**Background**

A regional flood service clears water from underpasses, cellar yards and fields behind flood banks. Its crews now carry pumps into the water by hand, over ground that can't be seen. It wants a remote-controlled tracked pump robot that wades in, pumps through lay-flat hoses and comes out again. Its depots have hand tools, a welder and a small crane.

**Goals**

- Pump at least 500 m³/h against 10 m of head.
- Keep pumping until the water is 350 mm deep.
- Keep debris over 20 mm out of the pumping parts.
- Wade in 0.5 m of water.
- Travel at 2.5 km/h. Climb a flood bank of 27 degrees, and drive onto it from level ground.
- Carry 150 kg of filled hose or a tool at the intake end, and raise the intake 300 mm clear of the ground for travel.
- Pump for 8 hours without refuelling or recharging.
- Stop all motion and pumping from a button on the machine or from the remote control.

**Constraints**

- About 40 machines a year. This is a middle-priced product: cost counts, but a breakdown in a flood costs more.
- At most 2,500 mm long, 1,800 mm wide and 1,500 mm high for the service's trailers, without hoses.
- At most 1,600 kg dry.
- Mean ground pressure of at most 40 kPa with full tanks and the 150 kg load.
- It must take the service's two DN200 hoses, whose lever couplings close on a 214 mm ball end.
- If it bogs down with its tracks locked, a winch drags it out with 13 kN on one 3.25 t shackle.
- The electrical system is 24 V, like the service's vehicles.
- It works in muddy, gritty water and stands outdoors. Wear parts must be changeable at the depot.

---

**What the brief asks in forces and power**

Lifting 600 m³/h by 10 m, which leaves a margin over 500, takes 0.167 m³/s × 9,810 N/m³ × 10 m = 16 kW in the water. The machine weighs about 1.4 t dry. With 190 kg of oil and fuel and the 150 kg load it is 1,740 kg, or 17.1 kN. A 27 degree bank then asks 7.8 kN along the slope, plus about 1.5 kN of rolling resistance.

**1. It wades and doesn't float**

Floating 1,740 kg takes 1.74 m³ of hull, or 0.39 m of draught over the whole permitted 2.5 × 1.8 m. The water is only 0.5 m deep, so I keep the weight on the tracks. The hull is a welded tub of 4 mm stainless steel 304 whose lowest rim is 735 mm up. In 0.6 m of water it displaces 1.18 × 0.96 × 0.4 = 0.45 m³, so it stays on the ground. A switch at 610 mm warns the operator.

**2. Two small pumps, because the water gets shallow**

One pump with the same water speed would need a bell mouth √2 times wider, 303 mm instead of 214. With the same 60 mm below it, its top would lie at 363 mm and draw air before the water is down to 350. Two pumps also feed the two hoses without a splitter.

Each is an axial pump with a 175 mm impeller in a 176 mm wear ring. At 2,800 rpm it should lift 300 m³/h by 10 m with 47 N m, or 13.8 kW. Thrust is about 98 kPa × 0.024 m² = 2.4 kN, which a pair of 7305 angular contact bearings takes in an oil bath. A cage with 17 mm openings surrounds the intake. Its side holes total about 0.065 m², so water enters at 1.3 m/s.

The pumps lie in a V, with outlets 30 degrees back from square. While pumping, the hoses then pass just ahead of the track fronts. At 45 degrees they would run into the track fronts.

**3. Oil carries the power into the water**

A generator and electric motors would put high voltage in floodwater. Shafts would have to cross the lifting joint. A 60 kW diesel drives one 71 cc load-sensing pump instead, and a six-section valve bank shares the oil. The water pumps take 94 l/min of the 100 available and about 42 kW from the engine. The price is that the machine can't travel at full speed while it pumps at full flow.

**4. A parallelogram lift keeps the intakes level**

A single arm would tip the pumps by the full 40 degrees of its travel. Four 445 mm arms keep them level over 304 mm. In the lowest place the bowls clear the ground by 39 mm, and a switch at 292 mm stops the impellers before the water falls to the bell mouths, whose tops are at 274. In the highest place the bowls clear it by 343 mm.

The ram has a 50 mm bore and a 28 mm rod. At 155 bar it pulls 21 kN, which gives 8.4 kN at the carrier's pins in the lowest place, where its leverage is worst. Lift, pumps and load weigh about 2.8 kN.

**5. Road wheel loads stay out of the tank walls**

Oil and fuel lie in two 125 l cells along the hull's sides. If the tracks hung on those walls, every stone would work the tank welds. Each row of road axles therefore sits in a 120 × 50 × 5 box beam, and three cross members of the same section join the beams under the floor. The top rollers, which bear just the track's upper run, do stand on the tanks' outer walls.

Road wheels turn on 40 mm axles of 42CrMo4. At the drives' peak the rear one carries an estimated 18.4 kN, 65 mm from its shoulder: 18,400 × 65 / 6,280 mm³ = 190 MPa. The axles are rigid, since 3 km/h doesn't justify suspension.

**6. Travel drives and track tension**

Climbing asks (7.8 + 1.5) / 2 = 4.7 kN a side, or 600 N m at the 129 mm pitch radius. The bought drives are rated at 1,050 N m, with 1,300 at the peak, and have spring-applied brakes.

The idler stands on an arm in greased bushes, because a slide would work in grit. A screw sets the tension. Disc springs preloaded to 13 kN hold against the 11.7 kN that the peak torque asks of the strut, and give way 20 mm when a stone enters.

**7. Heat, stopping and access**

The cooler stands at the tail. A bulkhead and a sill shut its hot side off from the engine bay, so that the fan doesn't draw its own air again. One relay feeds all valve coils. The stop button, the radio's stop contact and the key lie in series with its coil, and the track brakes close when the oil stops.

**Making 40 a year**

- Hull, tanks, frames, deck and hood: laser-cut, folded and welded sheet, so there is no press tooling. Hull and tanks are 304, frames S355, deck S235, hood 2 mm DC01.
- Beams, arms and bearers: sawn hollow section.
- Axles, sockets, hubs and pins: turned. Bearing seats and threads near welds are finished after welding.
- Pump bowls and diffusers: sand-cast A356, machined on their fits. Impellers: investment-cast 316.
- Bought: diesel, hydraulics, travel drives, tracks, disc spring packs, cooler, bearings, seals, lamps and instruments.

**Putting it together**

1. Weld hull, tanks, cross members and track frames; finish the fits; paint.
2. Fit idler arms with their struts, then axles, drives and wheels. Swing the idlers forward and lever the tracks on.
3. Pin in the arms, ram and carrier.
4. Build each water pump from its shaft outward and clamp it to the carrier in rubber-lined bands.
5. Fit strainer and tank lids, lower in the engine with its oil pump, then add cooler, valves, batteries and control box, laying the hoses and cables beneath them first.
6. Bolt on deck, nose, fenders and hood. Fit hatches, panel and lamps.
7. Route the hoses along the bay, with slack for the lift; fill, bleed and test.

For service, two hatches open over the engine bay, the cages slide off the pumps once any tool is unbolted from the prow, and the oil tank has two clean-out lids.

**Check against the brief**

- 500 m³/h at 10 m: 600 by the blades' angles; to be tested.
- Pumping down to 350 mm: not shown. The bell mouths stay covered, with cut-off at 292 mm, but at full flow (2.3 m/s, Froude number 1.6) the usual rule asks for 0.214 × (1 + 2.3 × 1.6) = 1.0 m of water over them. A lower pump speed alone can't cure that, as the rule asks for 0.214 m even at the slowest flow and only 76 mm are left. A plate over the intakes against swirls, with a lower speed for shallow water, has to be worked out before release; air-drawing swirls to be tested.
- Debris over 20 mm: met for lumps, as the openings are 17 mm wide; thin pieces can slip through edgeways.
- Wading 0.5 m: met by the rim's height of 735 mm, with the alarm at 610; seals to be tested.
- 2.5 km/h: met, 3.0 at 62 rpm.
- 27 degree bank: the torque is there; grip to be tested. Driving onto it from level ground: missed. The raised pumps leave an approach angle of 25 degrees, so a sharp toe needs a ramp. Before release the lift must rise about 40 mm further, with a longer ram stroke and more room under the nose, where the upper arms' tie would otherwise meet the pumps' hoses. That opens the angle to about 28 degrees on firm ground; soft ground, where the lugs sink in, is to be tested.
- 150 kg load: met in lifting force, 8.4 kN at the worst place. A strap can slip on a bank, so a tool is bolted to the carrier's prow, where four M12 screws sit 190 mm apart across and 260 mm in height. If the tool's centre lies 400 mm ahead of them, 150 kg pulls each upper screw with 1,470 × 400 / 260 / 2 = 1.1 kN, a small part of what an M12 holds.
- Intake raised 300 mm: met, 343.
- 8 hours: about 113 l usable / 12.5 l/h = 9 hours at 250 g/kWh; to be tested.
- Stopping: provided in the wiring; to be tested.
- Size: met, about 2,230 mm long with the arms level, 1,561 wide over the skirt screws and 1,348 high at the exhaust.
- Mass: about 1.4 t dry by estimate; to be weighed.
- Ground pressure: met on that estimate, 17.1 kN / (2 × 230 × 1,140 mm) = 33 kPa.
- DN200 hoses: met, 214 mm ball ends.
- 13 kN recovery: met, 13,000 / (2 × 27 × 12 mm) = 20 MPa beside the lug's hole, and 13,000 × 260 × 720 / 980 / 43,600 mm³ = 57 MPa in the rear cross member if it takes the whole pull, against S355's yield of 355.
- 24 V: met.
- Mud, grit and weather: the wheels have cassette seals and the pumps silicon carbide faces; wear to be tested. The bare A356 bowls and diffusers can corrode beside the 316 wear rings, so they need a coating that isn't in the model yet.
- Depot service: wear parts are bolted, pinned, screwed or pressed in; times to be tested.
- Cost: not costed; the parts have to be priced before release.

Two more weak spots stay open. The track beams hang 80 mm above the ground, although the middle clears it by 150; the service has yet to say whether that suits its ground. The operator sets the lift's height by eye, so the ram must get a position sensor.

The third is tipping. Downhill, the controller ramps normal stops so that the machine doesn't pitch forward; an emergency stop cuts the valves at once, can't be ramped and is to be tested there. A tilt sensor beside the camera therefore tells the controller to cap the downhill speed so low that even a dead stop can't tip the machine, and descents take longer. If its signal fails, the cap holds everywhere. The cap has no figure yet: before release it has to be worked out from the centre of mass, weighed with the 150 kg load raised and little fuel.

The higher lift due before release isn't in the model yet: it still has the shorter ram and the tighter nose.

design.py (build123d, millimetres) builds the pieces and their assembly, and ends with product, the parts list, where each made piece names the folder of its shop programs. Its other words: bodies: what moves as one, the first standing still; joins: how the copies of a body hold; joints: a tree, each at 0 in the pose drawn; stops: copies that meet at the end of a range; loops: pins that close a linkage; couples: gears, screws, belts and cables; cables: drawn only; order: each copy with the way it comes from, and how far; show: about six seconds of the product at work; yearly: how many are made in a year; spec: the ratings, loads, sizes and flows of such a product; drives: what moves each axis; tools: tool points with their payload. Part 1 of 5:

FILE: design.py
"""Tracked drainage pump robot: a diesel-hydraulic crawler with two DN200 axial pumps on a lifting carrier.

The pumps are at -x, the machine's left side is -y. Sheet pieces are drawn where they lie on the machine,
turned and cast pieces about their own z axis.
"""
import functools
import math

from build123d import *


SIDES = (-1, 1)  # left, right
UP, DOWN, FORE, AFT, LEFT, RIGHT = (0, 0, 1), (0, 0, -1), (-1, 0, 0), (1, 0, 0), (0, -1, 0), (0, 1, 0)
CUT = Mode.SUBTRACT
CLEAR = {4: 4.5, 5: 5.5, 6: 6.6, 8: 9, 10: 11, 12: 13.5, 16: 17.5}  # clearance holes
PITCH = {4: 0.7, 5: 0.8, 6: 1, 8: 1.25, 10: 1.5, 12: 1.75, 16: 2, 20: 2.5}
CLINCH = {4: (5.4, 7.9, 2), 5: (6.4, 8.7, 2), 6: (8.7, 11, 4)}  # hole, body, height
WELD_NUT = {5: (9, 4), 8: (14, 6.5), 12: (19, 10)}  # DIN 929: across the flats, height

# Hull: a watertight stainless tub from bulkhead to stern; the lift bay and side boxes ahead of it flood
HULL_T, HULL_R, HULL_Y, FLANGE_Y, FLANGE_X = 4, 5, 480, 580, -585
FLOOR_Z, BULKHEAD_X, STERN_X = 200, -440, 740
BOW_X, BOW_T, BOW_TOP, BOW_Y, CHIN_Z, KEEL_X = -790, 6, 600, 500, 330, -660
DECK_Z, DECK_T, DECK_Y, DECK_END, DECK_KNEE, DECK_INNER = 770, 3, 645, 760, -222, 450
SILL_Z, INNER_Y, INNER_Z = DECK_Z - DECK_T, HULL_Y - HULL_T, FLOOR_Z + HULL_T
DECK_SCREWS = [(x, 505) for x in (-488, -430, -372)] + [(x, 556) for x in (466, 522, 578)]
HOOD_BOLTS = [(x, 463) for x in (40, 300, 500)]  # a straight driver reaches them through the hatches
EYE_AT, BOW_EYE = (716, 510), (445, 370)  # for lashing only
TOW_Y, TOW_AT, TOW_R, TOW_HOLE, TOW_T, TOW_TOP = 230, (785, 190), 40, 26, 12, 270  # lugs for 3.25 t shackles
TANK_T, TANK_Y, TANK_TOP, TANK_MID = 3, 270, 735, 150  # two cells of 125 l: oil on the left, fuel on the right
SENDER_X, RISER_AT, RISER = -170, (470, 405), (73, 3, 245)  # the fuel's pick-up and filler pipe
OIL_RISER = 100  # keeps the oil's breather above the oil on the steepest climb
DROP_PIPE_L, RETURN_TUBE_D = 400, 35  # return and leak oil enter under the oil on the steepest descent
OIL_FULL, OIL_LOW, DIPSTICK_TIP = 624, 561, 519  # the dipstick's marks at 100 l and 85 l
OIL_SENSOR_L = 370  # its level switch stays under oil on the steepest climb
TANK_LID_X, TANK_LID, TANK_LID_T, LID_RIM, LID_RING_T, LID_NECK = (-112, 412), (200, 164), 4, 20, 8, 45  # a clean-out on each side of the oil's baffle
TANK_LID_SCREWS = [(x, s * y) for s in SIDES for x, y in ((-90, 30), (-70, 72), (0, 72), (70, 72), (90, 30))]
LID_GASKET_T, LID_SQUEEZE = 2, 0.3
TANK_LID_Z = TANK_TOP + LID_RING_T + LID_GASKET_T - LID_SQUEEZE
SUCTION_AT, SUCTION_NECK_Z, VALVE_OUT, VALVE_TAIL, VALVE_BORE, STRAINER = (-90, 265), (-30, 12), 48, 75, 45, (100, 105)
SPINDLE, SPINDLE_UP, SPINDLE_PIN, SPINDLE_STAY_Z, LEVER_L, LEVER_T = (20, 3, 620), 52, (5, 18), 700, 110, 6  # brings the valve's lever up to the left hatch
GUSSET_X, LIMBER = (694, 738), 25  # bilge water passes the bearers' ends
DRAINS = [(-250, y) for y in (-375, 0, 375)]  # oil, bilge, fuel
BILGE_PUMP_AT, BILGE_PUMP_BOLT, BILGE_OUT = (-330, 205), 50, (190, 638)
STUB_D, STUB_H = 25, 15  # tapped bosses on the tanks
SEAT_Z = TANK_TOP + STUB_H
TUBE, BOSS_PLAY = (60, 40, 4), 0.2  # hollow section of the arms, ties and bearers; the room round a boss that is welded in

# Running gear: x, z and radius of each wheel; a stub axle's z runs outward from the frame's outer face
TRACK_Y, TRACK_W, BELT_T, CORD, LUG_H, LINKS = 645, 230, 15, 8, 20, 82
FRAME_Y, FRAME_T = 552, 12
GAP = FRAME_Y - FRAME_T - HULL_Y
SPROCKET, TOP_ROLLER, IDLER = (-662, 440, 121), (-252, 505, 65), (476, 452, 95)
ROAD_R, FRONT_ROLLER_R, FRONT_ROLLER_UP = 105, 54, 154
ROAD_WHEELS = [(x, LUG_H + BELT_T + ROAD_R, ROAD_R) for x in (-510, -145, 190, 630)]
TEETH, TOOTH_R, SPROCKET_T, DRIVE_PILOT, DRIVE_PCD, DRIVE_BOLTS = 18, 138, 20, 140, 162, 8
WHEEL_MID, WHEEL_HALF, WHEEL_GAP = TRACK_Y - FRAME_Y, 80, 31
RIM_T, RIM_W, WEB_T = 8, WHEEL_HALF - WHEEL_GAP, 6
ROLLER_BEARING, ROAD_BEARING = (25, 52, 15, 54), (40, 80, 18, 47)  # 6205 and 6208: bore, outside, width, inner face from the wheel's middle
COLLAR_T, ROLLER_COLLAR, ROAD_COLLAR, ROLLER_LAND, ROAD_LAND = 10, (50, 46), (60, 55), 32, 50  # diameter, across the flats; the seals' lands
SEAL_GRIP = 0.3  # a cassette seal's rubber coats are this tight on its land and in its hub, and it turns inside itself
ROLLER_PILOT, ROAD_PILOT, ROAD_THREAD, SOCKET_D, SOCKET_L, ROLLER_BOSS_D = (24, 8), (45, 24), (30, 2), 66, 66, 45
BEAM, BEAM_X, CROSS_X, SHROUD = (50, 120, 5), (-560, 680), (-375, 20, 515), (220, 6)  # the chassis: a beam behind each row of axles, three cross members
BEAM_Y = FRAME_Y - FRAME_T - BEAM[0] / 2
# Tensioner: behind the frame a strut swings the idler's arm aft. Its screw sets the length, and its disc springs give way to a stone
SWING_AT, SWING_RANGE, SWING_T, SWING_EYE_R, HEEL_X, HEEL_R, SWING_BOSS_L = (515, 255), (-28, 10), 25, 48, 570, 20, 54
SWING_TUBE, SWING_GUSSET, GUSSET_ANGLE = (82, 145), (205, 125, 10), 45  # the pivot's tube reaches out past the idler's middle
SWING_BUSH, SWING_FLANGE, SWING_PLAY, SWING_HEAD, DUST_RING = (60, 65, 40), (70, 2.5), 0.1, (80, 16), (68, 78, 3)  # flanged bushes ISO 4379, with a ring stretched over each flange
SWING_FACE = FRAME_Y - FRAME_T - SWING_FLANGE[1] - SWING_PLAY
STRUT_ANCHOR, STRUT_EYE, STRUT_Y, ANCHOR_HOLE, DOUBLER = (-490, 322), (470, 372), 510, 25, (84, 10)
RECOIL_D, RECOIL_END, PLUNGER_END, RECOIL, TENSION_L, TENSION_TAP = 52, 590, 620, 20, 170, 28  # along the strut from its anchor
TENSION_FACE, TENSION_BLOCK, TENSION_BLOCK_L, TENSION_BORE, YOKE_W, YOKE_T, YOKE_LAP = 710, 30, 100, 20.5, 44, 8, 60
YOKE_PIN = (20, 55)  # captive between hull and frame
FRAME_SCREWS = [(-502, 385), (443, 306)]
SKIRT_Y, SKIRT_T = 772, 4
STAND_OFF_D, STAND_OFF_L, STAND_OFF_TAP = 20, SKIRT_Y - FRAME_Y, 18
SKIRT_SCREWS = [(-487, 370), (-532, 339), (-274, 364), (-274, 310), (52, 366), (52, 312), (322, 322), (348, 282)]

# Skin: the hood's inner faces. Its shoulders lean in at 45 degrees from the waist
SKIN_T, SKIN_R = 2, 2
BROW_X, BROW_Y, BROW_Z, CHEEK_X, SIDE_Y, SIDE_END, WAIST_Z = -606, 362, 960, -252, 538, 612, 998
ROOF_X, ROOF_Z, HUMP_X, HUMP_Z, SPOILER_X, TAIL_X, TAIL_Z = (-88, 172), 1158, (242, 640), 1236, 598, 684, 1112
LOUVRE_X, LOUVRE_L, LOUVRE_H, LOUVRE_Z = -60, 320, 28, (858, 908, 958)
HUMP_LOUVRE_L, HUMP_LOUVRE_H, HUMP_LOUVRE_AT, LOUVRE_LAP, LOUVRE_ANGLE = 520, 22, (18, 68), 14, 30
VENT_D, VENT_ROWS, VENT_COLUMNS, VENT_STEP = 10, 7, 15, (23, 27.5)
EXHAUST_AT, EXHAUST_D, EXHAUST_WALL, EXHAUST_Z, EXHAUST_RUN = (286, 150), 48, 3, 1130, (105, 80, 68, 45)  # rise, radius, angle, tail
ROOF_PLATE_AT, ROOF_PLATE, ROOF_PLATE_PITCH = (520, -120), 98, 80
HATCH = [(-72, 33), (514, 33), (549, 107), (433, 202), (45, 202)]  # along the hood, up the shoulder
HINGE_X, HINGE_V, HINGE_N, HINGE_SCREWS, LOCK_AT, GASKET_T = (80, 389), 30, 9, (13, 17, 55), (240, 170), 2
GASKET_FREE, GASKET_INSET, LOCK_WING = 3, (4, 9), 30  # soft closed-cell foam, which the lock squeezes by a third
PANEL, PANEL_AT = (450, 124), (360, 923)
PANEL_SCREWS = [(x, z) for x in (-217, -109, 0, 109, 217) for z in (-55, 55)]
TACHO, GAUGES, STOP_BUTTON, KEYS = (-100, 72), [(x, 52) for x in (-27, 32, 91)], 148, (-168, 194)  # place, hole
NOSE_BACK, NOSE_TOP, NOSE_X, NOSE_Y, NOSE_Z, LIP_Z = -610, 844, -836, 232, 686, 532
FENDER_X, FENDER_Y, FENDER_Z, FENDER_BACK_Y = BOW_X - BOW_T, 506, 622, 610
LIP_SCREWS, AUX_AT = [(370, 563), (466, 563)], (290, 500)
FLARE, FENDER_STUDS, STUD_DOWN, STAY_AT = 8, (-150, 260, 700), 55, (-660, 604)
FRONT_PLATE_X, FRONT_BOLTS, CAMERA_Z = -596, [(-574, 285), (-574, 335)], 900
HOOP_X, HOOP_Y, HOOP_TOP, HOOP_TUBE, HOOP_R, RAIL_Y = (-10, 592), 490, 1135, (30, 2), 90, 260
LAMP_Y, LAMP_D, LAMP_UP, BAR, BAR_T, BAR_SCREWS = (-217, -72, 72, 217), 122, 72, (84, 556, 32), 3, (25, 302)
LAMP_X, LAMP_BACK, LAMP_LEAD, ROOF_LEAD = -12, 6, 32, 27
ROOF_TOP, PAD_T = ROOF_Z + SKIN_T, ROOF_Z - HOOP_TOP - HOOP_TUBE[0] // 2

# Lift: a parallelogram, drawn with its arms 12 degrees down
PIVOT_X, PIVOT_Z, ARM_L, ARM_ANGLE, ARM_Y, BOSS_L, BOSS_D = -490, (345, 510), 445, 12, 205, 52, 42
LUG_T, LUG_REACH, FORK, PIN_D, PIN_HOLE, FLAG_T, FLAG_REACH = 10, 50, 54, 24.9, 25.2, 6, 42
BAY_Y, PIN_L = ARM_Y + FORK / 2, FORK + 2 * LUG_T + 2
TIE_AT, ANCHOR_Z, STROKE, STROKE_OUT = 340, 690, 140, 95  # the ram
BACKING_Z = (ANCHOR_Z, 330)  # bearers behind the bulkhead
RAM_AT = TIE_AT - TUBE[1] / 2 - LUG_REACH
PROW_X, PROW_T, WING_OFF, CARRIER_TOP, TOP_T = -1140, 8, 145, 510, 6
TOOL_HOLES = [(95, 222), (95, 482)]  # on each side of the prow's face, for a tool of 150 kg; their screws stay in when there is none
INTAKE_SENSOR, SENSOR_HOLE = (-290, 400), 12.5  # rides with the pumps, 18 above their bell mouths

# Water pumps: z runs from the cage's end to the outlet
PUMP_AT, PUMP_SWEEP, BLOCK_LEAN, HANDLE_LEAN = (-1268, 188, 275), 30, 40, 20
CAGE_R, CAGE_T, CAGE_L, CAGE_HOLE, CAGE_COLUMNS, CAGE_ROWS = 120, 2, 246, 17, 30, [20 + 23 * k for k in range(7)]
CAGE_SLOT, CAGE_WINDOW, CAGE_SCREW_Z = (218, 20), (27, 73, 24), 238  # the valve block's window: from, to, half angle
BRIDGE_W, BRIDGE_T, BRIDGE_HALF, BRIDGE_SCREWS = 16, 3, 35, (-30, 30)  # holds the cover in the cage's slot
BANDS, BAND_W, BAND_T, BAND_EAR = [(190, 120), (355, 98)], 20, 3, 19  # place, radius gripped
MOTOR_Z, BOWL_Z, THROAT_Z, FLANGE_Z, OUTLET_END = 122, 230, 262, 330, 462
RIM_R, FLANGE_R, FLANGE_T, FLANGE_PCD, FLANGE_BOLTS, EAR_R = 128, 111, (12, 10), 230, 6, 12
THROAT_R, RING_R, RING_Z, HUB_R = 88, 93, (274, 334), 48
HOUSING_R, HOUSING_END, HOUSING_PCD, HOUSING_TAP, OIL_PLUG_Z = 42, 252, 68, 13, 165
THRUST_BEARING, PUMP_BEARINGS, CIRCLIP, SHAFT_NUT = (25, 62, 17), (200, 217), (65, 2), (38, 9)  # 7305 B back to back, DIN 472, KMK 5
SEAL_SEAT, SEAL_L, CUP_SQUEEZE = (40, 8), 40, 0.4  # EN 12756 for a 25 mm shaft, fitted length L1K
IMPELLER_Z, BLADES, BLADE_WRAP, BLADE_Z, TIP_R, SHAFT_D = (268, 328), 3, 84, (283, 323), 87.6, 20
KEY_W, KEYS_AT, SLEEVE_Z = 6, [(175, 25), (305, 36)], (131, 190)  # DIN 6885: middle, length
SLEEVE_KEYWAY = KEY_W + 0.15  # the motor's key slides in blind and drives one way only
SAE_A_PILOT, SAE_A_BOLTS = 82.55, 106.4  # SAE J744 A two-bolt flange
BLOCK_R, BLOCK_Z, BLOCK_SCREWS, PORT_R = (110, 124, 168), (30, 70), (-26, 0, 26), 150
CARTRIDGES, COUPLERS, DRAIN_AT, COUPLER_L = (-52, 52), (88, 118), 143, 150
HANDLE = (10, 253, 71, 36, 20)  # rod, place, span, height, radius
HOSE_BRACKET, HOSE_BRACKET_T, HOSE_Y, HOSE_Z, HOSE_HOLE = (-730, 625, 700), 4, (138, 100, 62), 668, 28  # under the nose: x, lower and upper edge

# Power pack and controls
CRANK_Z, BELL_X, BELL_D, SAE_5_PCD, SAE_C_PILOT, SAE_C_BOLTS, ADAPTER_T = 450, -150, 356, 333.4, 127, 181, 12
SAE_5_PILOT, ADAPTER_SPIGOT = 314.3, 8  # SAE J617 no. 5 housing, SAE J744 C pad
BEARER_X, MOUNT_Y, MOUNT_BOSS_D, MOUNT_BOSS_H, MOUNT_H, FOOT_T, ENGINE_TOP = (20, 340), 200, 45, 36, 50, 12, 940
MOUNT_Z = INNER_Z + TUBE[1] + MOUNT_BOSS_H
SILENCER_X, CLEANER_X, CLEANER_Z, CAN_BOLT, FLYWHEEL_X, COUPLING_PCD = EXHAUST_AT[0], 30, 905, 100, -110, 215
TURBO_FLANGE_Z, TURBO_FLANGE_T, TURBO_BOLT, TURBO_BORE, TURBO_GASKET = 875, 10, 42, 44, 1.5
SHIELD, SHIELD_AT, SHIELD_BOLTS = (330, 440, 13), (275, 860), [(x, z) for x in (150, 400) for z in (660, 715)]
COOLER_X, COOLER_BOLTS, FAN_Z = (515, 605), [(x, 305) for x in (535, 585)], 850
COOLER_HALF, COOLER_Z, FAN_D, GUARD_WIRE, GUARD_GAP = 262, (488, 1112), 420, 3, 6
COOLANT_HOSE, BOTTOM_TANK = 40, 44  # DN32 hoses to the radiator's top tank and from its bottom tank, below the fan's shroud
COOLER_RIM, COOLER_SEAL_T, SILL_LEAD = 20, 10, (440, 751)  # the bulkhead at the hood sides' end squeezes the sponge to 7
SHELF_X, SHELF_Y, SHELF_T, SHELF_BOLTS = (-425, -215), 330, 8, [(x, 305) for x in (-395, -245)]
VALVE_X, VALVE_BOLTS, RECEIVER_Y = -330, [(x, y) for x in (-355, -305) for y in (-185, 185)], -255
BATTERY, STORE_Y, STRAP_BOLT, BOX, BOX_BOLT = (238, 129, 205), 365, 262, (260, 160, 90), 145
STRAP_LINER_DROP = 60  # the strap grips the batteries' tops and ends through its liner
FUSE_BOX_AT, FUSE_BOX_BOLT, EARTH_AT, ANTENNA_AT = (-300, -410), 64, (-125, 295), (712, 400)
BOARD, BOARD_HOLES, BOARD_UP, FUSE_PEG = (200, 110, 1.6), [(x, y) for x in (-94, -31, 31, 94) for y in (-49, 49)], 14, (50.6, 8.8)
SHELF_Z = SEAT_Z + SHELF_T


# ---------------------------------------------------------------- tools

def sin(a):
    return math.sin(math.radians(a))


def cos(a):
    return math.cos(math.radians(a))


def aim(point, way=UP, x=None):
    """A place at point whose z runs along way."""
    return Plane(Vector(point), x_dir=x, z_dir=way).location


def circle_of(count, diameter, start=0):
    return [(diameter / 2 * cos(start + 360 * k / count), diameter / 2 * sin(start + 360 * k / count)) for k in range(count)]


def both(points):
    """Points of the left side, then their mirror images back along the right."""
    return [(x, -abs(y), z) for x, y, z in points] + [(x, abs(y), z) for x, y, z in reversed(points)]


def flat_face(points):
    return Face(Wire.make_polygon(points))


def block(xs, ys, zs, mode=Mode.ADD):
    low, high = (Vector(*map(f, (xs, ys, zs))) for f in (min, max))
    add(Solid.make_box(*(high - low), Plane(low)), mode=mode)


def rods(starts, way, d, length, mode=Mode.ADD):
    add([Solid.make_cylinder(d / 2, length, Plane(Vector(p), z_dir=way)) for p in starts], mode=mode)


def holes(starts, way, d, depth):
    rods(starts, way, d, depth, CUT)


def section(outside, inside=()):
    """Half section of a turned piece from (r, z) rows with z rising; a third number is the radius of an arc to that row."""
    inside = inside or [(0, outside[0][1]), (0, outside[-1][1])]
    with BuildSketch(Plane.XZ) as sketch:
        with BuildLine():
            for rows in (outside, inside):
                for a, b in zip(rows, rows[1:]):
                    RadiusArc(a[:2], b[:2], -b[2]) if len(b) > 2 else Line(a[:2], b[:2])
            for k in (0, -1):
                if outside[k][:2] != inside[k][:2]:
                    Line(outside[k][:2], inside[k][:2])
        make_face()
    return sketch.sketch


def turned(outside, inside=()):
    with BuildPart() as part:
        revolve(section(outside, inside), Axis.Z)
    return part.part


def ring(bore, outer, z0, z1):
    return turned([(outer / 2, z0), (outer / 2, z1)], [(bore / 2, z0), (bore / 2, z1)])


def hollow_section(w, h, wall, length):
    """A length of rectangular tube along z, w wide in x."""
    with BuildPart() as part:
        with BuildSketch():
            RectangleRounded(w, h, 1.5 * wall)
            RectangleRounded(w - 2 * wall, h - 2 * wall, 0.5 * wall, mode=CUT)
        extrude(amount=length / 2, both=True)
    return part.part


def folded(facets, t, radius, toward):
    """Sheet of thickness t bent from flat facets, each of which shares an edge with an earlier one.

    The metal lies on the side of the first facet that toward points to; radius is the inside radius, or one for each bend.
    A flange that ends within an edge gets its relief.
    """
    rings = [[Vector(p) for p in facet] for facet in facets]
    sides = lambda r: list(zip(r, r[1:] + r[:1]))
    normal = lambda r: sum((a.cross(b) for a, b in sides(r)), Vector()).normalized()
    if normal(rings[0]).dot(Vector(toward)) < 0:
        rings[0].reverse()
    bends = []
    for k, child in enumerate(rings[1:], 1):
        j, a, b = next((j, a, b) for j in range(k) for a, b in sides(rings[j]) if a in child and b in child)
        if (a, b) in sides(child):
            child.reverse()
        n0, n1 = normal(rings[j]), normal(child)
        convex = n1.cross(a - b).dot(n0) < 0
        r = (radius[k - 1] if isinstance(radius, tuple) else radius) + (0 if convex else t)
        bends.append((j, k, a, b, -r if convex else r, r * math.tan(math.radians(n0.get_angle(n1)) / 2)))
    faces, normals = [flat_face(r) for r in rings], [normal(r) for r in rings]
    for j, k, a, b, _, back in bends:
        for i, p, q in ((j, a, b), (k, b, a)):
            along, length = (q - p).normalized(), (q - p).length
            inward = normals[i].cross(along)
            strip = lambda u0, u1, v: flat_face([p + along * u + inward * w for u, w in ((u0, -0.01), (u1, -0.01), (u1, v), (u0, v))])
            beside = rings[i][rings[i].index(p) - 1], rings[i][(rings[i].index(q) + 1) % len(rings[i])]
            past = [10 * back if (v - p).dot(inward) > 0.01 else 0 for v in beside]
            reliefs = [strip(u, u + 1.5 * t, back + t) for u, e in zip((-1.5 * t, length), past) if not e]
            faces[i] = faces[i].cut(strip(-past[0], length + past[1], back), *reliefs).faces().sort_by(SortBy.AREA)[-1]
    solids = [Solid.extrude(f, n * t) for f, n in zip(faces, normals)]
    for j, k, a, b, offset, back in bends:
        along, spans = (b - a).normalized(), [(0, (b - a).length)]
        for i, way in ((j, 1), (k, -1)):
            inward = normals[i].cross(along) * way
            on = [(Vector(v) - a).dot(along) for v in faces[i].vertices() if abs((Vector(v) - a).dot(inward) - back) < 1e-4]
            spans.append((min(on), max(on)))
        p, q = (a + normals[j].cross(along) * back + along * u for u in (max(s[0] for s in spans), min(s[1] for s in spans)))
        cut_face = flat_face([p, q, q + normals[j] * t, p + normals[j] * t])
        solids.append(Solid.revolve(cut_face, normals[j].get_angle(normals[k]), Axis(p + normals[j] * offset, normals[j].cross(normals[k]))))
    return solids[0].fuse(*solids[1:], tol=1e-5)


def bent_strip(path, half, t, radius, toward):
    """A strip that is bent along an (x, z) path and reaches half to each side in y."""
    return folded([both([(a[0], half, a[1]), (b[0], half, b[1])]) for a, b in zip(path, path[1:])], t, radius, toward)


def other_hand(piece):
    return mirror(piece, Plane.XZ)


def shoulder_y(z):
    return SIDE_Y - (z - WAIST_Z)


def shoulder(side):
    """The outer face of a shoulder; y runs up the slope on the left and down it on the right."""
    out = Vector(0, side, 1).normalized()
    return Plane(Vector(0, side * SIDE_Y, WAIST_Z) + out * SKIN_T, x_dir=AFT, z_dir=out)


def on_shoulder(side, x, v, n=0):
    return shoulder(side).from_local_coords((x, -side * v, n))


def side_wall(y):
    """A plane for sketches in x and z, whose normal points to the left."""
    return Plane((0, y, 0), x_dir=AFT, z_dir=LEFT)


# ---------------------------------------------------------------- standard parts

def hex_head(d):
    return {6: (10, 4, 5.2), 8: (13, 5.3, 6.8), 10: (16, 6.4, 8.4), 12: (18, 7.5, 10.8), 16: (24, 10, 14.8), 20: (30, 12.5, 18)}[d]


def hexagon(flats, z0, z1):
    add(Solid.extrude(flat_face([(x, y, z0) for x, y in circle_of(6, flats / cos(30))]), (0, 0, z1 - z0)))


@functools.cache
def make_screw(standard, d, length):
    with BuildPart() as part:
        rods([(0, 0, 0)], DOWN, d, length)
        if standard == "ISO4017":
            hexagon(hex_head(d)[0], 0, hex_head(d)[1])
        elif standard == "ISO4762":
            rods([(0, 0, 0)], UP, {4: 7, 6: 10, 8: 13, 10: 16}[d], d)
            with BuildSketch(Plane.XY.offset(d)):
                RegularPolygon({4: 3, 6: 5, 8: 6, 10: 8}[d] / 2, 6, major_radius=False)
            extrude(amount=-0.55 * d, mode=CUT)
        elif standard == "ISO4026":
            with BuildSketch():
                RegularPolygon(d / 4, 6, major_radius=False)
            extrude(amount=-d / 2, mode=CUT)
        elif standard == "ISO7380":
            r = {4: 3.8, 5: 4.75, 6: 5.25, 8: 7, 10: 8.75}[d]
            revolve(section([(r, 0), (r, 0.08 * d), (0.4 * r, 0.55 * d, r)]), Axis.Z)
        else:
            revolve(section([(d / 2, -0.62 * d), (1.12 * d, 0)]), Axis.Z)
    return part.part


@functools.cache
def make_nut(d, locking=True):
    (flats, _, height), insert = hex_head(d), 0.3 * d * locking
    with BuildPart() as part:
        hexagon(flats, 0, height)
        if insert:
            rods([(0, 0, height)], UP, 0.9 * flats, insert)
        holes([(0, 0, 0)], UP, d, height + insert)
    return part.part


@functools.cache
def make_clinch_nut(d):
    shank, body, height = CLINCH[d]
    return turned([(shank / 2, -0.9), (shank / 2, 0), (body / 2, 0), (body / 2, height)], [(d / 2, -0.9), (d / 2, height)])


def make_weld_nut(d):
    flats, height = WELD_NUT[d]
    with BuildPart() as part:
        hexagon(flats, 0, height)
        holes([(0, 0, 0)], UP, d, height)
    return part.part


def make_o_ring(bore, cord):
    with BuildPart() as part:
        Torus((bore + cord) / 2, cord / 2)
    return part.part


def make_grommet(hole, sheet, bore):
    r, lip = hole / 2, hole / 2 + min(1.2, 0.1 * hole)
    return turned([(r, -2), (lip, -0.5), (lip, 0), (r, 0), (r, sheet), (r + 2, sheet), (r + 2, sheet + 1.5)], [(bore / 2, -2), (bore / 2, sheet + 1.5)])


def make_stud():
    return turned([(3, 0), (3, 16)])


def make_grease_nipple():
    with BuildPart() as part:  # DIN 71412 A M6
        revolve(section([(3, -5.5), (3, 3), (2, 5), (2, 6), (3.25, 8), (2, 10)]), Axis.Z)
        hexagon(7, 0, 3)
    return part.part


def make_inner_ring(bore, outside, width, *_):
    r, race = bore / 2, (2 * bore + outside) / 6
    return turned([(race - 0.2, 0), (race - 0.2, width)], [(r + 1, 0), (r, 1), (r, width - 1), (r + 1, width)])


def make_outer_ring(bore, outside, width, *_):
    r, race = outside / 2, (2 * bore + outside) / 6
    return turned([(r - 0.6, 0), (r, 0.6), (r, width - 0.6), (r - 0.6, width)], [(race, 0), (race, width)])


def make_lashing_eye():
    with BuildPart() as part:  # DIN 580 M16
        revolve(section([(8, -27), (8, 0), (17.5, 0), (14, 13)]), Axis.Z)
        with Locations((0, 0, 32)):
            Torus(24.5, 7, rotation=(90, 0, 0))
    return part.part


# ---------------------------------------------------------------- hull

def make_hull_floor():
    notch = [(BULKHEAD_X, INNER_Y, FLOOR_Z), (BULKHEAD_X, INNER_Y, SILL_Z), (BULKHEAD_X, BAY_Y, SILL_Z), (BULKHEAD_X, BAY_Y - 30, TANK_TOP)]
    with BuildPart() as part:
        add(folded([both([(BULKHEAD_X, INNER_Y, FLOOR_Z), (STERN_X, INNER_Y, FLOOR_Z)]), both(notch),
                    both([(STERN_X, INNER_Y, FLOOR_Z), (STERN_X, INNER_Y, SILL_Z)])], HULL_T, HULL_R, UP))
        holes([(x, y, FLOOR_Z) for x, y in DRAINS], UP, 42.4, HULL_T)
        holes([(BULKHEAD_X, *BILGE_OUT)], AFT, 22.5, HULL_T)
    return part.part


@functools.cache
def make_left_hull_side():
    top = SILL_Z - HULL_T
    wall = [(STERN_X, FLOOR_Z), (STERN_X, top), (FLANGE_X, top), (BOW_X, BOW_TOP - 30), (BOW_X, CHIN_Z), (KEEL_X, FLOOR_Z)]
    flange = [(STERN_X, -HULL_Y, top), (FLANGE_X, -HULL_Y, top), (FLANGE_X, -FLANGE_Y, top), (STERN_X, -FLANGE_Y, top)]
    with BuildPart() as part:
        add(folded([[(x, -HULL_Y, z) for x, z in wall], flange], HULL_T, HULL_R, RIGHT))
        holes([(SPROCKET[0], -HULL_Y, SPROCKET[1])], RIGHT, 194, HULL_T)
        holes([(STRUT_ANCHOR[0], -HULL_Y, STRUT_ANCHOR[1])], RIGHT, ANCHOR_HOLE + 7, HULL_T)
        holes([(STAY_AT[0], -HULL_Y, STAY_AT[1])], RIGHT, CLINCH[6][0], HULL_T)
        for d, places in ((8, DECK_SCREWS), (16, [EYE_AT])):
            holes([(x, -y, top) for x, y in places], UP, CLEAR[d], HULL_T)
    return part.part


@functools.cache
def make_left_bow_plate():
    strip = lambda a, b: [(x, y, z) for (x, z), y in ((a, -BAY_Y - LUG_T), (b, -BAY_Y - LUG_T), (b, -BOW_Y), (a, -BOW_Y))]
    with BuildPart() as part:
        add(folded([strip((BOW_X, BOW_TOP), (BOW_X, CHIN_Z - 4)), strip((BOW_X, CHIN_Z - 4), (KEEL_X - 4, FLOOR_Z))], BOW_T, 9, FORE))
        holes([(BOW_X, -y, z) for y, z in LIP_SCREWS], FORE, 6, BOW_T)
        holes([(BOW_X, -AUX_AT[0], AUX_AT[1])], FORE, 22.5, BOW_T)
        holes([(BOW_X, -BOW_EYE[0], BOW_EYE[1])], FORE, CLEAR[16], BOW_T)
    return part.part


def make_right_hull_side():
    return other_hand(make_left_hull_side())


def make_right_bow_plate():
    return other_hand(make_left_bow_plate())


CHEEK_HOSES, WADING_SENSOR = (-590, 650), (-475, 610)


def make_bay_cheek():
    with BuildPart() as part:
        with BuildSketch(side_wall(0)):
            Polygon((BULKHEAD_X, 230), (BULKHEAD_X, 730), (-660, 730), (BOW_X, BOW_TOP), (BOW_X, CHIN_Z), (-690, 230), align=None)
            with Locations(*[(PIVOT_X, z) for z in PIVOT_Z]):
                Circle(PIN_HOLE / 2, mode=CUT)
            with Locations(CHEEK_HOSES):
                RectangleRounded(130, 110, 40, mode=CUT)
            with Locations((-670, 440)):
                Circle(70, mode=CUT)
            with Locations(WADING_SENSOR):
                Circle(SENSOR_HOLE / 2, mode=CUT)
        extrude(amount=LUG_T / 2, both=True)
    return part.part


def tank_wall():
    x0, x1, c = BULKHEAD_X + HULL_T - TANK_MID, STERN_X - HULL_T - TANK_MID, HULL_R / 2 + 0.6
    wall = [(x0, TANK_TOP), (x0, INNER_Z + c), (x0 + c, INNER_Z), (x1 - c, INNER_Z), (x1, INNER_Z + c), (x1, TANK_TOP)]
    top = [(x0, -TANK_Y, TANK_TOP), (x1, -TANK_Y, TANK_TOP), (x1, -INNER_Y, TANK_TOP), (x0, -INNER_Y, TANK_TOP)]
    return folded([[(x, -TANK_Y, z) for x, z in wall], top], TANK_T, 4, LEFT)


def make_fuel_tank_wall():
    """Drawn on the left, like the oil tank's, and turned half round."""
    with BuildPart() as part:
        add(tank_wall())
        holes([(TANK_MID - x, -y, TANK_TOP) for x, y in ((SENDER_X, STORE_Y), RISER_AT)], DOWN, NECK_HOLE, TANK_T)
    return part.part


def lid_outline(inset=0):
    with BuildSketch() as sketch:
        RectangleRounded(TANK_LID[0] - 2 * inset, TANK_LID[1] - 2 * inset, 2 * LID_RIM - inset)
    return sketch.sketch


def make_oil_tank_wall():
    with BuildPart() as part:
        add(tank_wall())
        with BuildSketch(Plane.XY.offset(TANK_TOP)):
            with Locations(*[(x - TANK_MID, -STORE_Y) for x in TANK_LID_X]):
                add(lid_outline(LID_RIM))
        extrude(amount=-TANK_T, mode=CUT)
        holes([(SUCTION_AT[0] - TANK_MID, -TANK_Y, SUCTION_AT[1])], LEFT, NECK_HOLE, TANK_T)
    return part.part


def make_lid_frame(t, hole):
    """The tapped ring round a clean-out, whose holes the tank's top closes from below, or its gasket."""
    with BuildPart() as part:
        with BuildSketch():
            add(lid_outline())
            add(lid_outline(LID_RIM), mode=CUT)
            with Locations(*TANK_LID_SCREWS):
                Circle(hole / 2, mode=CUT)
        extrude(amount=t)
    return part.part


def make_tank_lid():
    with BuildPart() as part:
        with BuildSketch():
            add(lid_outline())
            with GridLocations(2 * LID_NECK, 0, 2, 1):
                Circle(NECK_HOLE / 2, mode=CUT)
            with Locations(*TANK_LID_SCREWS):
                Circle(CLEAR[6] / 2, mode=CUT)
        extrude(amount=TANK_LID_T)
    return part.part


def make_filler_pipe(length):
    return ring(RISER[0] - 2 * RISER[1], RISER[0], 0, length)


def make_gusset():  # one on each side of a lashing eye
    """x runs out under the hull's flange, y down its wall."""
    with BuildPart() as part:
        with BuildSketch():
            Polygon((8, 0), (70, 0), (70, 8), (8, 70), (0, 70), (0, 8), align=None)
        extrude(amount=HULL_T / 2, both=True)
    return part.part


def make_tow_lug():
    """Runs from the last cross member under the floor and up the stern. One alone bears the 13 kN that drag the machine on locked tracks."""
    root, low, tip = CROSS_X[-1] + BEAM[1] / 2, FLOOR_Z - BEAM[0], TOW_AT[0] + TOW_R
    with BuildPart() as part:
        with BuildSketch(side_wall(0)) as plate:
            Polygon((root, low), (tip, low), (tip, TOW_AT[1] + TOW_R / 2), (STERN_X + TOW_T, TOW_TOP), (STERN_X, TOW_TOP), (STERN_X, FLOOR_Z), (root, FLOOR_Z), align=None)
            fillet(plate.vertices().group_by(Axis.X)[-1], 30)
            with Locations(TOW_AT):
                Circle(TOW_HOLE / 2, mode=CUT)
        extrude(amount=TOW_T / 2, both=True)
    return part.part


HOT_ROOM, AIR_FLOOR_Z = (SIDE_END + SKIN_T, STERN_X - HULL_T), COOLER_Z[0] - 8


def make_air_floor():  # shuts the room behind the cooler off from the bilge; its corners drain
    with BuildPart() as part:
        with BuildSketch() as plate:
            Rectangle(HOT_ROOM[1] - HOT_ROOM[0], 2 * TANK_Y)
            chamfer(plate.vertices().group_by(Axis.X)[-1], 12)
        extrude(amount=SKIN_T)
    return part.part


def across_hull(half):
    """A face in the plane of the cooler's bulkhead, from the (y, z) corners of one side."""
    return flat_face(both([(SIDE_END, y, z) for y, z in half]))


def make_cooler_sill():  # the cooler's bulkhead below the deck
    window, top, under = COOLER_HALF - COOLER_RIM, DECK_Z - 1, SILL_Z - 1
    with BuildPart() as part:
        extrude(across_hull([(TANK_Y, AIR_FLOOR_Z), (TANK_Y, TANK_TOP), (INNER_Y, TANK_TOP), (INNER_Y, under), (DECK_INNER - 2, under), (DECK_INNER - 2, top),
                             (window, top), (window, COOLER_Z[0] + COOLER_RIM)]), amount=SKIN_T, dir=AFT)
        holes([(SIDE_END, *SILL_LEAD)], AFT, 16, SKIN_T)
    return part.part


def make_baffle():
    w, h = INNER_Y - TANK_Y - TANK_T, TANK_TOP - TANK_T - INNER_Z
    with BuildPart() as part:
        with BuildSketch() as plate:
            Rectangle(h, w)
            chamfer(plate.vertices(), 35)
            with GridLocations(150, 0, 3, 1):
                Circle(30, mode=CUT)
        extrude(amount=TANK_T)
    return part.part


def neck_rows(z0, z1):  # M60 x 2
    return [(33, z0), (33, 0), (37, 0), (37, z1 - 1), (36, z1)], [(30, z0), (30, z1)]


NECK, SUCTION_NECK, NECK_HOLE = neck_rows(-TANK_T, 40), neck_rows(*SUCTION_NECK_Z), 66.4
BILGE = [(21, -3), (21, 0), (27, 0), (27, 23), (26, 24)], [(16.5, -3), (16.5, 24)]  # M33 x 2


def make_tank_neck():
    return turned(*NECK)


def make_suction_neck():
    """Takes the valve outside the tank and the strainer inside."""
    return turned(*SUCTION_NECK)


def make_bilge_boss():
    return turned(*BILGE)


def make_weld_boss():
    return ring(8, STUB_D, 0, STUB_H)


def make_mount_boss():
    return ring(12, MOUNT_BOSS_D, 0, MOUNT_BOSS_H)


def make_bearer():
    return hollow_section(*TUBE, 2 * (TANK_Y - LIMBER))


def make_bulkhead_bearer():  # one backs the ram's anchor, one the feet of the pivot lugs
    return hollow_section(*TUBE, 2 * TANK_Y)


def make_hose_bracket():
    """Keeps the pumps' hoses between the lift arms."""
    _, low, high = HOSE_BRACKET
    with BuildPart() as part:
        with BuildSketch() as plate:
            with Locations((0, (low + high) / 2 - HOSE_Z)):
                Rectangle(2 * BAY_Y, high - low)
            chamfer(plate.vertices().group_by(Axis.Y)[-1], 35)
            with Locations(*[(s * y, 0) for s in SIDES for y in HOSE_Y]):
                Circle(HOSE_HOLE / 2, mode=CUT)
        extrude(amount=HOSE_BRACKET_T)
    return part.part


# ---------------------------------------------------------------- running gear

TRACK_WHEELS = [SPROCKET, TOP_ROLLER, IDLER, ROAD_WHEELS[-1], ROAD_WHEELS[0]]
# the way outward from each straight run, which leaves the wheel of the same number
RUN_NORMALS = [math.degrees(math.atan2(b[1] - a[1], b[0] - a[0]) + math.acos((a[2] - b[2]) / math.dist(a[:2], b[:2])))
               for a, b in zip(TRACK_WHEELS, TRACK_WHEELS[1:] + TRACK_WHEELS[:1])]
RAMP = RUN_NORMALS[-1]
FRONT_ROLLER = (ROAD_WHEELS[0][0] + (ROAD_R - FRONT_ROLLER_R) * cos(RAMP) + FRONT_ROLLER_UP * sin(RAMP),
                ROAD_WHEELS[0][1] + (ROAD_R - FRONT_ROLLER_R) * sin(RAMP) - FRONT_ROLLER_UP * cos(RAMP), FRONT_ROLLER_R)
HEAVY_WHEELS, ROLLERS = [*ROAD_WHEELS, IDLER], [FRONT_ROLLER, TOP_ROLLER]


def track_line(offset):
    """The closed line that runs offset outside the wheels, from where the track meets the sprocket."""
    on = lambda w, a: Vector(w[0] + (w[2] + offset) * cos(a), 0, w[1] + (w[2] + offset) * sin(a))
    edges = []
    for k, wheel in enumerate(TRACK_WHEELS):
        enter, leave = RUN_NORMALS[k - 1], RUN_NORMALS[k]
        edges.append(Edge.make_three_point_arc(on(wheel, enter), on(wheel, enter - (enter - leave) % 360 / 2), on(wheel, leave)))
        edges.append(Edge.make_line(on(wheel, leave), on(TRACK_WHEELS[(k + 1) % len(TRACK_WHEELS)], leave)))
    return edges


def link_places(shift):
    """A place on the cords at each link: x along the track, z outward."""
    edges, places = track_line(CORD), []
    pitch = sum(e.length for e in edges) / LINKS
    for k in range(LINKS):
        run = (k + shift) * pitch
        for edge in edges:
            if run <= edge.length:
                break
            run -= edge.length
        way = edge.tangent_at(run / edge.length)
        places.append(aim(edge.position_at(run / edge.length), (-way.Z, 0, way.X), way))
    return places


def make_track():
    foot, top, edge = BELT_T - CORD - 3, BELT_T - CORD + LUG_H, TRACK_W / 2 - 2
    bar = lambda x0, x1, yz: Solid.extrude(flat_face([(x0, y, z) for y, z in yz]), (x1 - x0, 0, 0))
    pad = lambda y: Solid.extrude(flat_face([(u, y + v, foot) for u, v in ((-13, -13), (-6, -21), (6, -21), (13, -13), (13, 13), (6, 21), (-6, 21), (-13, 13))]), (0, 0, top - foot))
    wing = lambda s, y: [(s * y, foot), (s * y, top), (s * (edge - 22), top), (s * edge, foot + 6), (s * edge, foot)]
    blocks = [pad(s * 24) for s in SIDES] + [bar(-13, 13, wing(s, 51)) for s in SIDES]
    ribs = [bar(s * 2, s * 12, yz) for s in SIDES for yz in (wing(-1, 28), wing(1, 28), [(-23, foot), (-23, top), (23, top), (23, foot)])]
    guides = [Solid.extrude(flat_face([(x, s * 14, z) for x, z in ((-13, -6), (-7, -CORD - 16), (7, -CORD - 16), (13, -6))]), (0, s * 14, 0)) for s in SIDES]
    window = Solid.make_box(23, 26, 30, Plane((-11.5, -13, -15)))
    with BuildPart() as part:
        extrude(Face(Wire(track_line(BELT_T)), [Wire(track_line(0))]), amount=TRACK_W / 2, both=True)
        add([window.moved(at) for at in link_places(0)], mode=CUT, clean=False)
        add([lug.moved(at) for k, at in enumerate(link_places(0.5)) for lug in (ribs if k % 2 else blocks) + guides], clean=False)
    return part.part


def swung(point, angle):
    """Where a point of the idler's arm lies when the arm has swung aft by angle."""
    x, z = point[0] - SWING_AT[0], point[1] - SWING_AT[1]
    return SWING_AT[0] + x * cos(angle) + z * sin(angle), SWING_AT[1] - x * sin(angle) + z * cos(angle)


STRUT_L = math.dist(STRUT_ANCHOR, STRUT_EYE)
TENSION_RANGE = [math.dist(STRUT_ANCHOR, swung(STRUT_EYE, angle)) - STRUT_L for angle in SWING_RANGE]
STRUT_RISE = [math.degrees(math.atan2(z - STRUT_ANCHOR[1], x - STRUT_ANCHOR[0])) for x, z in (swung(STRUT_EYE, angle) for angle in (0, *SWING_RANGE))]
YOKE_RANGE = sorted(STRUT_RISE[0] - rise - angle for rise, angle in zip(STRUT_RISE[1:], SWING_RANGE))


def make_track_frame():  # behind the wheels
    stop = swung(IDLER, SWING_RANGE[0])[1] - SOCKET_D / 2  # the idler's socket comes to rest on this edge
    with BuildPart() as part:
        with BuildSketch(side_wall(0)) as plate:
            Polygon((-764, 402), (-575, 90), (685, 90), (685, 190), (592, stop), (372, stop), (345, 345), (300, 345), (275, 320), (130, 320), (70, 395),
                    (-90, 395), (-215, 544), (-706, 544), (-764, 486), align=None)
            fillet(plate.vertices(), 8)
            for places, d in ((ROAD_WHEELS, SOCKET_D + BOSS_PLAY), (ROLLERS, ROLLER_PILOT[0] + 0.2), ([SWING_AT], SWING_TUBE[0] + BOSS_PLAY), ([STRUT_ANCHOR], ANCHOR_HOLE),
                              ([(STRUT_ANCHOR[0] + FLAG_REACH, STRUT_ANCHOR[1]), *FRAME_SCREWS], 8)):
                with Locations(*[p[:2] for p in places]):
                    Circle(d / 2, mode=CUT)
            with Locations(SPROCKET[:2]):
                Circle(DRIVE_PILOT / 2 + 0.15, mode=CUT)
                with Locations(*circle_of(DRIVE_BOLTS, DRIVE_PCD)):
                    Circle(CLEAR[10] / 2, mode=CUT)
            with Locations((-400, 450)):
                SlotOverall(170, 70, mode=CUT)
        extrude(amount=FRAME_T / 2, both=True)
    return part.part


BEAM_SEATS = [x - sum(BEAM_X) / 2 for x, *_ in ROAD_WHEELS]


def make_track_beam():
    """Each road wheel's socket is welded through both walls."""
    with BuildPart() as part:
        add(hollow_section(*BEAM, BEAM_X[1] - BEAM_X[0]))
        holes([(-BEAM[0] / 2, 0, z) for z in BEAM_SEATS], AFT, SOCKET_D + BOSS_PLAY, BEAM[0])
    return part.part


CROSS_L = 2 * BEAM_Y - BEAM[0]


def make_cross_member():
    return hollow_section(*BEAM, CROSS_L)


def make_shroud():
    return ring(SHROUD[0] - 2 * SHROUD[1], SHROUD[0], 0, GAP)


def socket_bore(length):
    """The thread and the pilot's seat for a road axle or the idler's pin; both are cut after welding."""
    r, seat, floor = ROAD_THREAD[0] / 2, ROAD_PILOT[0] / 2, -ROAD_PILOT[1] - 2
    return [(r, -length), (r, floor), (seat, floor), (seat, -0.5), (seat + 0.5, 0)]


SOCKET = [(SOCKET_D / 2 - 1, -SOCKET_L), (SOCKET_D / 2, 1 - SOCKET_L), (SOCKET_D / 2, -1), (SOCKET_D / 2 - 1, 0)], socket_bore(SOCKET_L)
ROLLER_BOSS_TAP = 40


def make_axle_socket():
    return turned(*SOCKET)


def make_roller_boss():
    """Ties the frame to the hull; z runs from the frame inward."""
    with BuildPart() as part:
        Cylinder(ROLLER_BOSS_D / 2, GAP, align=(Align.CENTER, Align.CENTER, Align.MIN))
        holes([(0, 0, 0)], UP, 20, ROLLER_BOSS_TAP)
    return part.part


HEEL = swung((HEEL_X, ROAD_WHEELS[0][1] + BEAM[1] / 2 + HEEL_R), -SWING_RANGE[1])  # meets the beam at the end of the take-up
IDLER_LOBES = ((HEEL, HEEL_R), (IDLER[:2], SWING_EYE_R), (SWING_AT, SWING_EYE_R))


def make_idler_arm():
    with BuildPart() as part:
        with BuildSketch(side_wall(0)):
            for (a, ra), (b, rb) in zip(IDLER_LOBES, IDLER_LOBES[1:] + IDLER_LOBES[:1]):
                out = math.degrees(math.atan2(b[1] - a[1], b[0] - a[0]) - math.acos((ra - rb) / math.dist(a, b)))
                Polygon(a, (a[0] + ra * cos(out), a[1] + ra * sin(out)), (b[0] + rb * cos(out), b[1] + rb * sin(out)), b, align=None)
            Polygon(*[place for place, _ in IDLER_LOBES], align=None)
            for place, r in IDLER_LOBES:
                with Locations(place):
                    Circle(r)
            with Locations(SWING_AT, IDLER[:2]):
                Circle((SOCKET_D + BOSS_PLAY) / 2, mode=CUT)
            with Locations(STRUT_EYE):
                Circle(YOKE_PIN[0] / 2, mode=CUT)
        extrude(amount=SWING_T / 2, both=True)
    return part.part


def boss_rows(d, length, seat):
    r, h = d / 2, length / 2
    return [(r - 1, -h), (r, 1 - h), (r, h - 1), (r - 1, h)], [(seat / 2 + 0.5, -h), (seat / 2, 0.5 - h), (seat / 2, h - 0.5), (seat / 2 + 0.5, h)]


def pin_rows(d, length, lead):
    return [(9, -FLAG_T - 2), (10, -FLAG_T - 1), (10, 0), (d / 2, 0), (d / 2, length - lead), (d / 2 - 1, length)]


def screw_end(thread, pitch, tail, pilot):
    """Thread, relief and pilot of an axle or pin whose shoulder is at z = 0."""
    (d, length), root = pilot, thread / 2 - 0.75 * pitch
    return [(root, -tail), (thread / 2, 0.75 * pitch - tail), (thread / 2, -length - 4), (root, -length - 4), (root, -length), (d / 2 - 0.5, -length), (d / 2 - 0.02, 0.5 - length), (d / 2 - 0.02, 0)]

# The pin is screwed into the arm's boss with 650 N m and turns in two greased, sealed bushes 110 apart, one on each side of the idler's middle.
# At the drives' peak (idler 10.1 kN, strut 11.7 kN) they carry 16 kN and 12 kN, 7 MPa at most
JOURNAL_L, HEAD_R, BOSS_FLANGE = SWING_TUBE[1] + 2 * (SWING_FLANGE[1] + SWING_PLAY), SWING_HEAD[0] / 2, SWING_FACE - STRUT_Y - SWING_T / 2
PIVOT_TUBE = boss_rows(*SWING_TUBE, SWING_BUSH[1])
IDLER_BOSS = ([(SOCKET_D / 2 - 1, -SWING_BOSS_L), (SOCKET_D / 2, 1 - SWING_BOSS_L), (SOCKET_D / 2, -BOSS_FLANGE), (HEAD_R, -BOSS_FLANGE), (HEAD_R, -0.5), (HEAD_R - 0.5, 0)],
              socket_bore(SWING_BOSS_L))
IDLER_PIN = [*screw_end(*ROAD_THREAD, SWING_BOSS_L - 1, ROAD_PILOT), (SWING_BUSH[0] / 2 - 0.5, 0), *[((SWING_BUSH[0] - SWING_PLAY) / 2, z) for z in (1, JOURNAL_L)],
             (HEAD_R, JOURNAL_L), (HEAD_R, JOURNAL_L + SWING_HEAD[1] - 1), (HEAD_R - 1, JOURNAL_L + SWING_HEAD[1])]


def make_pivot_tube():
    """Its grease nipple is on the -x side."""
    with BuildPart() as part:
        revolve(section(*PIVOT_TUBE), Axis.Z)
        holes([(0, 0, 0)], FORE, 6, SWING_TUBE[0])
    return part.part


def make_pivot_gusset():
    """Leads the tube's moment down to the beam; x runs from the tube's axis, y out from the frame."""
    r, (reach, height, t) = SWING_TUBE[0] / 2, SWING_GUSSET
    with BuildPart() as part:
        with BuildSketch():
            Polygon((r + t, 0), (reach, 0), (reach, t), (r + t, height), (r, height), (r, t), align=None)
        extrude(amount=t / 2, both=True)
    return part.part


def make_idler_bush():
    (bore, seat, length), (flange, t) = SWING_BUSH, SWING_FLANGE
    return turned([(flange / 2, -t), (flange / 2, 0), (seat / 2 + 0.03, 0), (seat / 2 + 0.03, length - t)], [(bore / 2, -t), (bore / 2, length - t)])


def make_idler_boss():
    return turned(*IDLER_BOSS)


def make_idler_pin():
    end = IDLER_PIN[-1][1]
    with BuildPart() as part:
        revolve(section(IDLER_PIN), Axis.Z)
        for s in SIDES:
            block((s * ROAD_COLLAR[1] / 2, s * SWING_HEAD[0]), (-HEAD_R, HEAD_R), (end - COLLAR_T, end), CUT)
    return part.part


def make_tension_lug():
    """A doubler on the flooded side box, which takes the inner end of the strut's pin. It is drilled and reamed through the frame after welding."""
    return ring(ANCHOR_HOLE, DOUBLER[0], 0, DOUBLER[1])


def make_yoke():
    """Two of them fork the idler's arm; x runs along the strut."""
    start = TENSION_FACE + TENSION_BLOCK_L - YOKE_LAP
    with BuildPart() as part:
        with BuildSketch():
            Polygon((start, -10), (STRUT_L, -YOKE_W / 2), (STRUT_L, YOKE_W / 2), (start, 10), align=None)
            with Locations((STRUT_L, 0)):
                Circle(YOKE_W / 2)
                Circle(YOKE_PIN[0] / 2 + 0.1, mode=CUT)
        extrude(amount=YOKE_T / 2, both=True)
    return part.part


def make_tension_block():
    with BuildPart() as part:
        Box(TENSION_BLOCK, TENSION_BLOCK, TENSION_BLOCK_L, align=(Align.CENTER, Align.CENTER, Align.MIN))
        holes([(0, 0, 0)], UP, 20, TENSION_TAP)
        holes([(0, 0, TENSION_TAP)], UP, TENSION_BORE, TENSION_BLOCK_L)
    return part.part


# 60 sets of three disc springs DIN 2093 A45 (45 x 22.4 x 2.5), 510 long when free, are fitted 486 long with 13 kN. At the end of the stroke,
# where the plunger meets the guide rod, they give 22.7 kN at 0.73 a disc
SPRINGS, SPRING_DISC, SPRING_ROOM, SPRING_BORE, GUIDE_ROD, RECOIL_EYE = 180, (45, 2.5), (64, 550), 46, (22, 555), (50, 38)
PLUNGER_HEAD = (SPRING_ROOM[1], SPRING_ROOM[1] + 25)


def make_recoil_case():
    """z runs along the strut, x along its anchor pin."""
    r, bore, rod, (eye, width) = RECOIL_D / 2, SPRING_BORE / 2, GUIDE_ROD[0] / 2, RECOIL_EYE
    with BuildPart() as part:
        revolve(section([(18, 15), (18, 46), (r, 56), (r, RECOIL_END - 2), (r - 2, RECOIL_END)],
                        [(0, 15), (0, GUIDE_ROD[1]), (rod, GUIDE_ROD[1]), (rod, SPRING_ROOM[0]), (bore, SPRING_ROOM[0]), (bore, PLUNGER_HEAD[1]), (16.05, PLUNGER_HEAD[1]), (16.05, RECOIL_END)]), Axis.Z)
        rods([(0, 0, SPRING_ROOM[0])], UP, SPRING_DISC[0], SPRINGS * SPRING_DISC[1])
        rods([(-width / 2, 0, 0)], AFT, eye, width)
        holes([(-width / 2, 0, 0)], AFT, ANCHOR_HOLE, width)
    return part.part


def make_recoil_plunger():
    r, (back, front) = SPRING_BORE / 2 - 0.05, PLUNGER_HEAD
    with BuildPart() as part:
        revolve(section([(r, back), (r, front), (16, front), (16, PLUNGER_END)]), Axis.Z)
        holes([(0, 0, back)], UP, GUIDE_ROD[0] + 0.2, GUIDE_ROD[1] + RECOIL - back)
        holes([(0, 0, PLUNGER_END)], DOWN, 20, TENSION_TAP + 4)
    return part.part


def axle_rows(thread, pitch, tail, pilot, collar, land, bearing):
    """From the threaded end outward: relief, pilot, collar, seal land and the bearings' seat, with a fillet at its root."""
    bore, _, width, off = bearing
    shoulder, end = WHEEL_MID - off - width, WHEEL_MID + off + width
    return [*screw_end(thread, pitch, tail, pilot),
            (collar[0] / 2, 0), (collar[0] / 2, COLLAR_T - 1), (collar[0] / 2 - 1, COLLAR_T), (land / 2, COLLAR_T), (land / 2, shoulder - 1), (land / 2 - 0.5, shoulder),
            (bore / 2 + 1, shoulder), (bore / 2, shoulder + 1, -1), (bore / 2, end - 1), (bore / 2 - 1, end)]


# The track's pull and the machine's weight put 18.4 kN on the rear wheel at the drives' peak: 190 MPa in its axle's seat, 9.2 kN on each 6208 (C0 19 kN)
AXLE = axle_rows(20, PITCH[20], 45, ROLLER_PILOT, ROLLER_COLLAR, ROLLER_LAND, ROLLER_BEARING)
ROAD_AXLE = axle_rows(*ROAD_THREAD, 60, ROAD_PILOT, ROAD_COLLAR, ROAD_LAND, ROAD_BEARING)
AXLE_TAP, ROAD_AXLE_TAP = (10, 22), (16, 32)


def axle_with_flats(rows, collar, tap):
    d, flats = collar
    with BuildPart() as part:
        revolve(section(rows), Axis.Z)
        holes([(0, 0, rows[-1][1])], DOWN, *tap)
        for s in SIDES:
            block((s * flats / 2, s * d), (-d, d), (0, COLLAR_T), CUT)
    return part.part


def make_axle():
    return axle_with_flats(AXLE, ROLLER_COLLAR, AXLE_TAP)


def make_road_axle():
    return axle_with_flats(ROAD_AXLE, ROAD_COLLAR, ROAD_AXLE_TAP)


def hub_rows(d, middle, bearing):  # N7 seats, bored after the wheel is welded; packed with waterproof grease
    r, seat, off, h = d / 2, bearing[1] / 2 - 0.008, bearing[3], WHEEL_HALF
    mouth, bore = bearing[1] / 2 + 1, bearing[1] / 2 - 4
    return ([(r - 1, -h), (r, 1 - h), (r, -WHEEL_GAP), (middle / 2, -WHEEL_GAP), (middle / 2, WHEEL_GAP), (r, WHEEL_GAP), (r, h - 1), (r - 1, h)],
            [(mouth, -h), (seat, 1 - h), (seat, -off), (bore, -off), (bore, off), (seat, off), (seat, h - 1), (mouth, h)])


HUB_D, HUB_WAIST = 70, 56  # the guide lugs' tips pass the front roller's waist by 10
ROAD_HUB_D, ROAD_HUB_COLLAR, HUB_PLUG_Z = 96, 102, 68.5  # the plug's hole lets air and spare grease out as the cap goes in
HUB, ROAD_HUB = hub_rows(HUB_D, HUB_WAIST, ROLLER_BEARING), hub_rows(ROAD_HUB_D, ROAD_HUB_COLLAR, ROAD_BEARING)


def make_wheel_hub():
    return turned(*HUB)


def make_road_hub():
    with BuildPart() as part:
        revolve(section(*ROAD_HUB), Axis.Z)
        holes([(0, 0, HUB_PLUG_Z)], AFT, 6, ROAD_HUB_D)
    return part.part


def make_rim(r):
    """Each wheel has two, with the track's guide lugs between them."""
    return ring(2 * (r - RIM_T), 2 * r, 0, RIM_W)


def make_web(r, hub=HUB_D):
    with BuildPart() as part:
        with BuildSketch():
            Circle(r - RIM_T - 0.1)
            Circle(hub / 2 + 0.1, mode=CUT)
        extrude(amount=WEB_T)
    return part.part


def make_hub_cap(d):
    r = d / 2
    return turned([(r - 0.5, 0), (r, 1), (r, 8), (r + 3, 8), (r + 3, 11), (r - 6, 19, 14)], [(r - 1.5, 0), (r - 1.5, 10), (r - 8, 17), (0, 17), (0, 19)])


def sprocket_outline():
    with BuildSketch() as sketch:
        Circle(SPROCKET[2])
        with PolarLocations(0, TEETH):
            Polygon((TOOTH_R - 22, -8), (TOOTH_R, -4), (TOOTH_R, 4), (TOOTH_R - 22, 8), align=None)
        fillet(sketch.vertices().filter_by(lambda v: math.hypot(v.X, v.Y) < TOOTH_R - 1), 4.5)
    return sketch.sketch


def make_sprocket():
    with BuildPart() as part:
        with BuildSketch():
            add(sprocket_outline())
            Circle(DRIVE_PILOT / 2 + 0.15, mode=CUT)
            with Locations(*circle_of(DRIVE_BOLTS, DRIVE_PCD)):
                Circle(CLEAR[10] / 2, mode=CUT)
        extrude(amount=SPROCKET_T)
    return part.part


SPROCKET_SEAT, DRIVE_BACK = WHEEL_MID - SPROCKET_T / 2, -130
DRIVE_PORTS = [(-30, 12), (30, 12), (0, 6)]  # across, bore


def make_drive_case():
    """Piston motor, brake and spindle of a travel drive; x is up."""
    with BuildPart() as part:
        revolve(section([(62, -85), (65, -82), (65, -FRAME_T), (70, 1 - FRAME_T), (70, 0), (92, 0), (92, 20), (70, 26), (70, 50), (40, 50), (40, 140)]), Axis.Z)
        block((-40, 40), (-48, 48), (DRIVE_BACK, -85))
        for y, d in DRIVE_PORTS:
            rods([(40, y, -108)], AFT, d + 10, 12)
        holes([(x, y, 0) for x, y in circle_of(DRIVE_BOLTS, DRIVE_PCD)], UP, 10, 20)
    return part.part
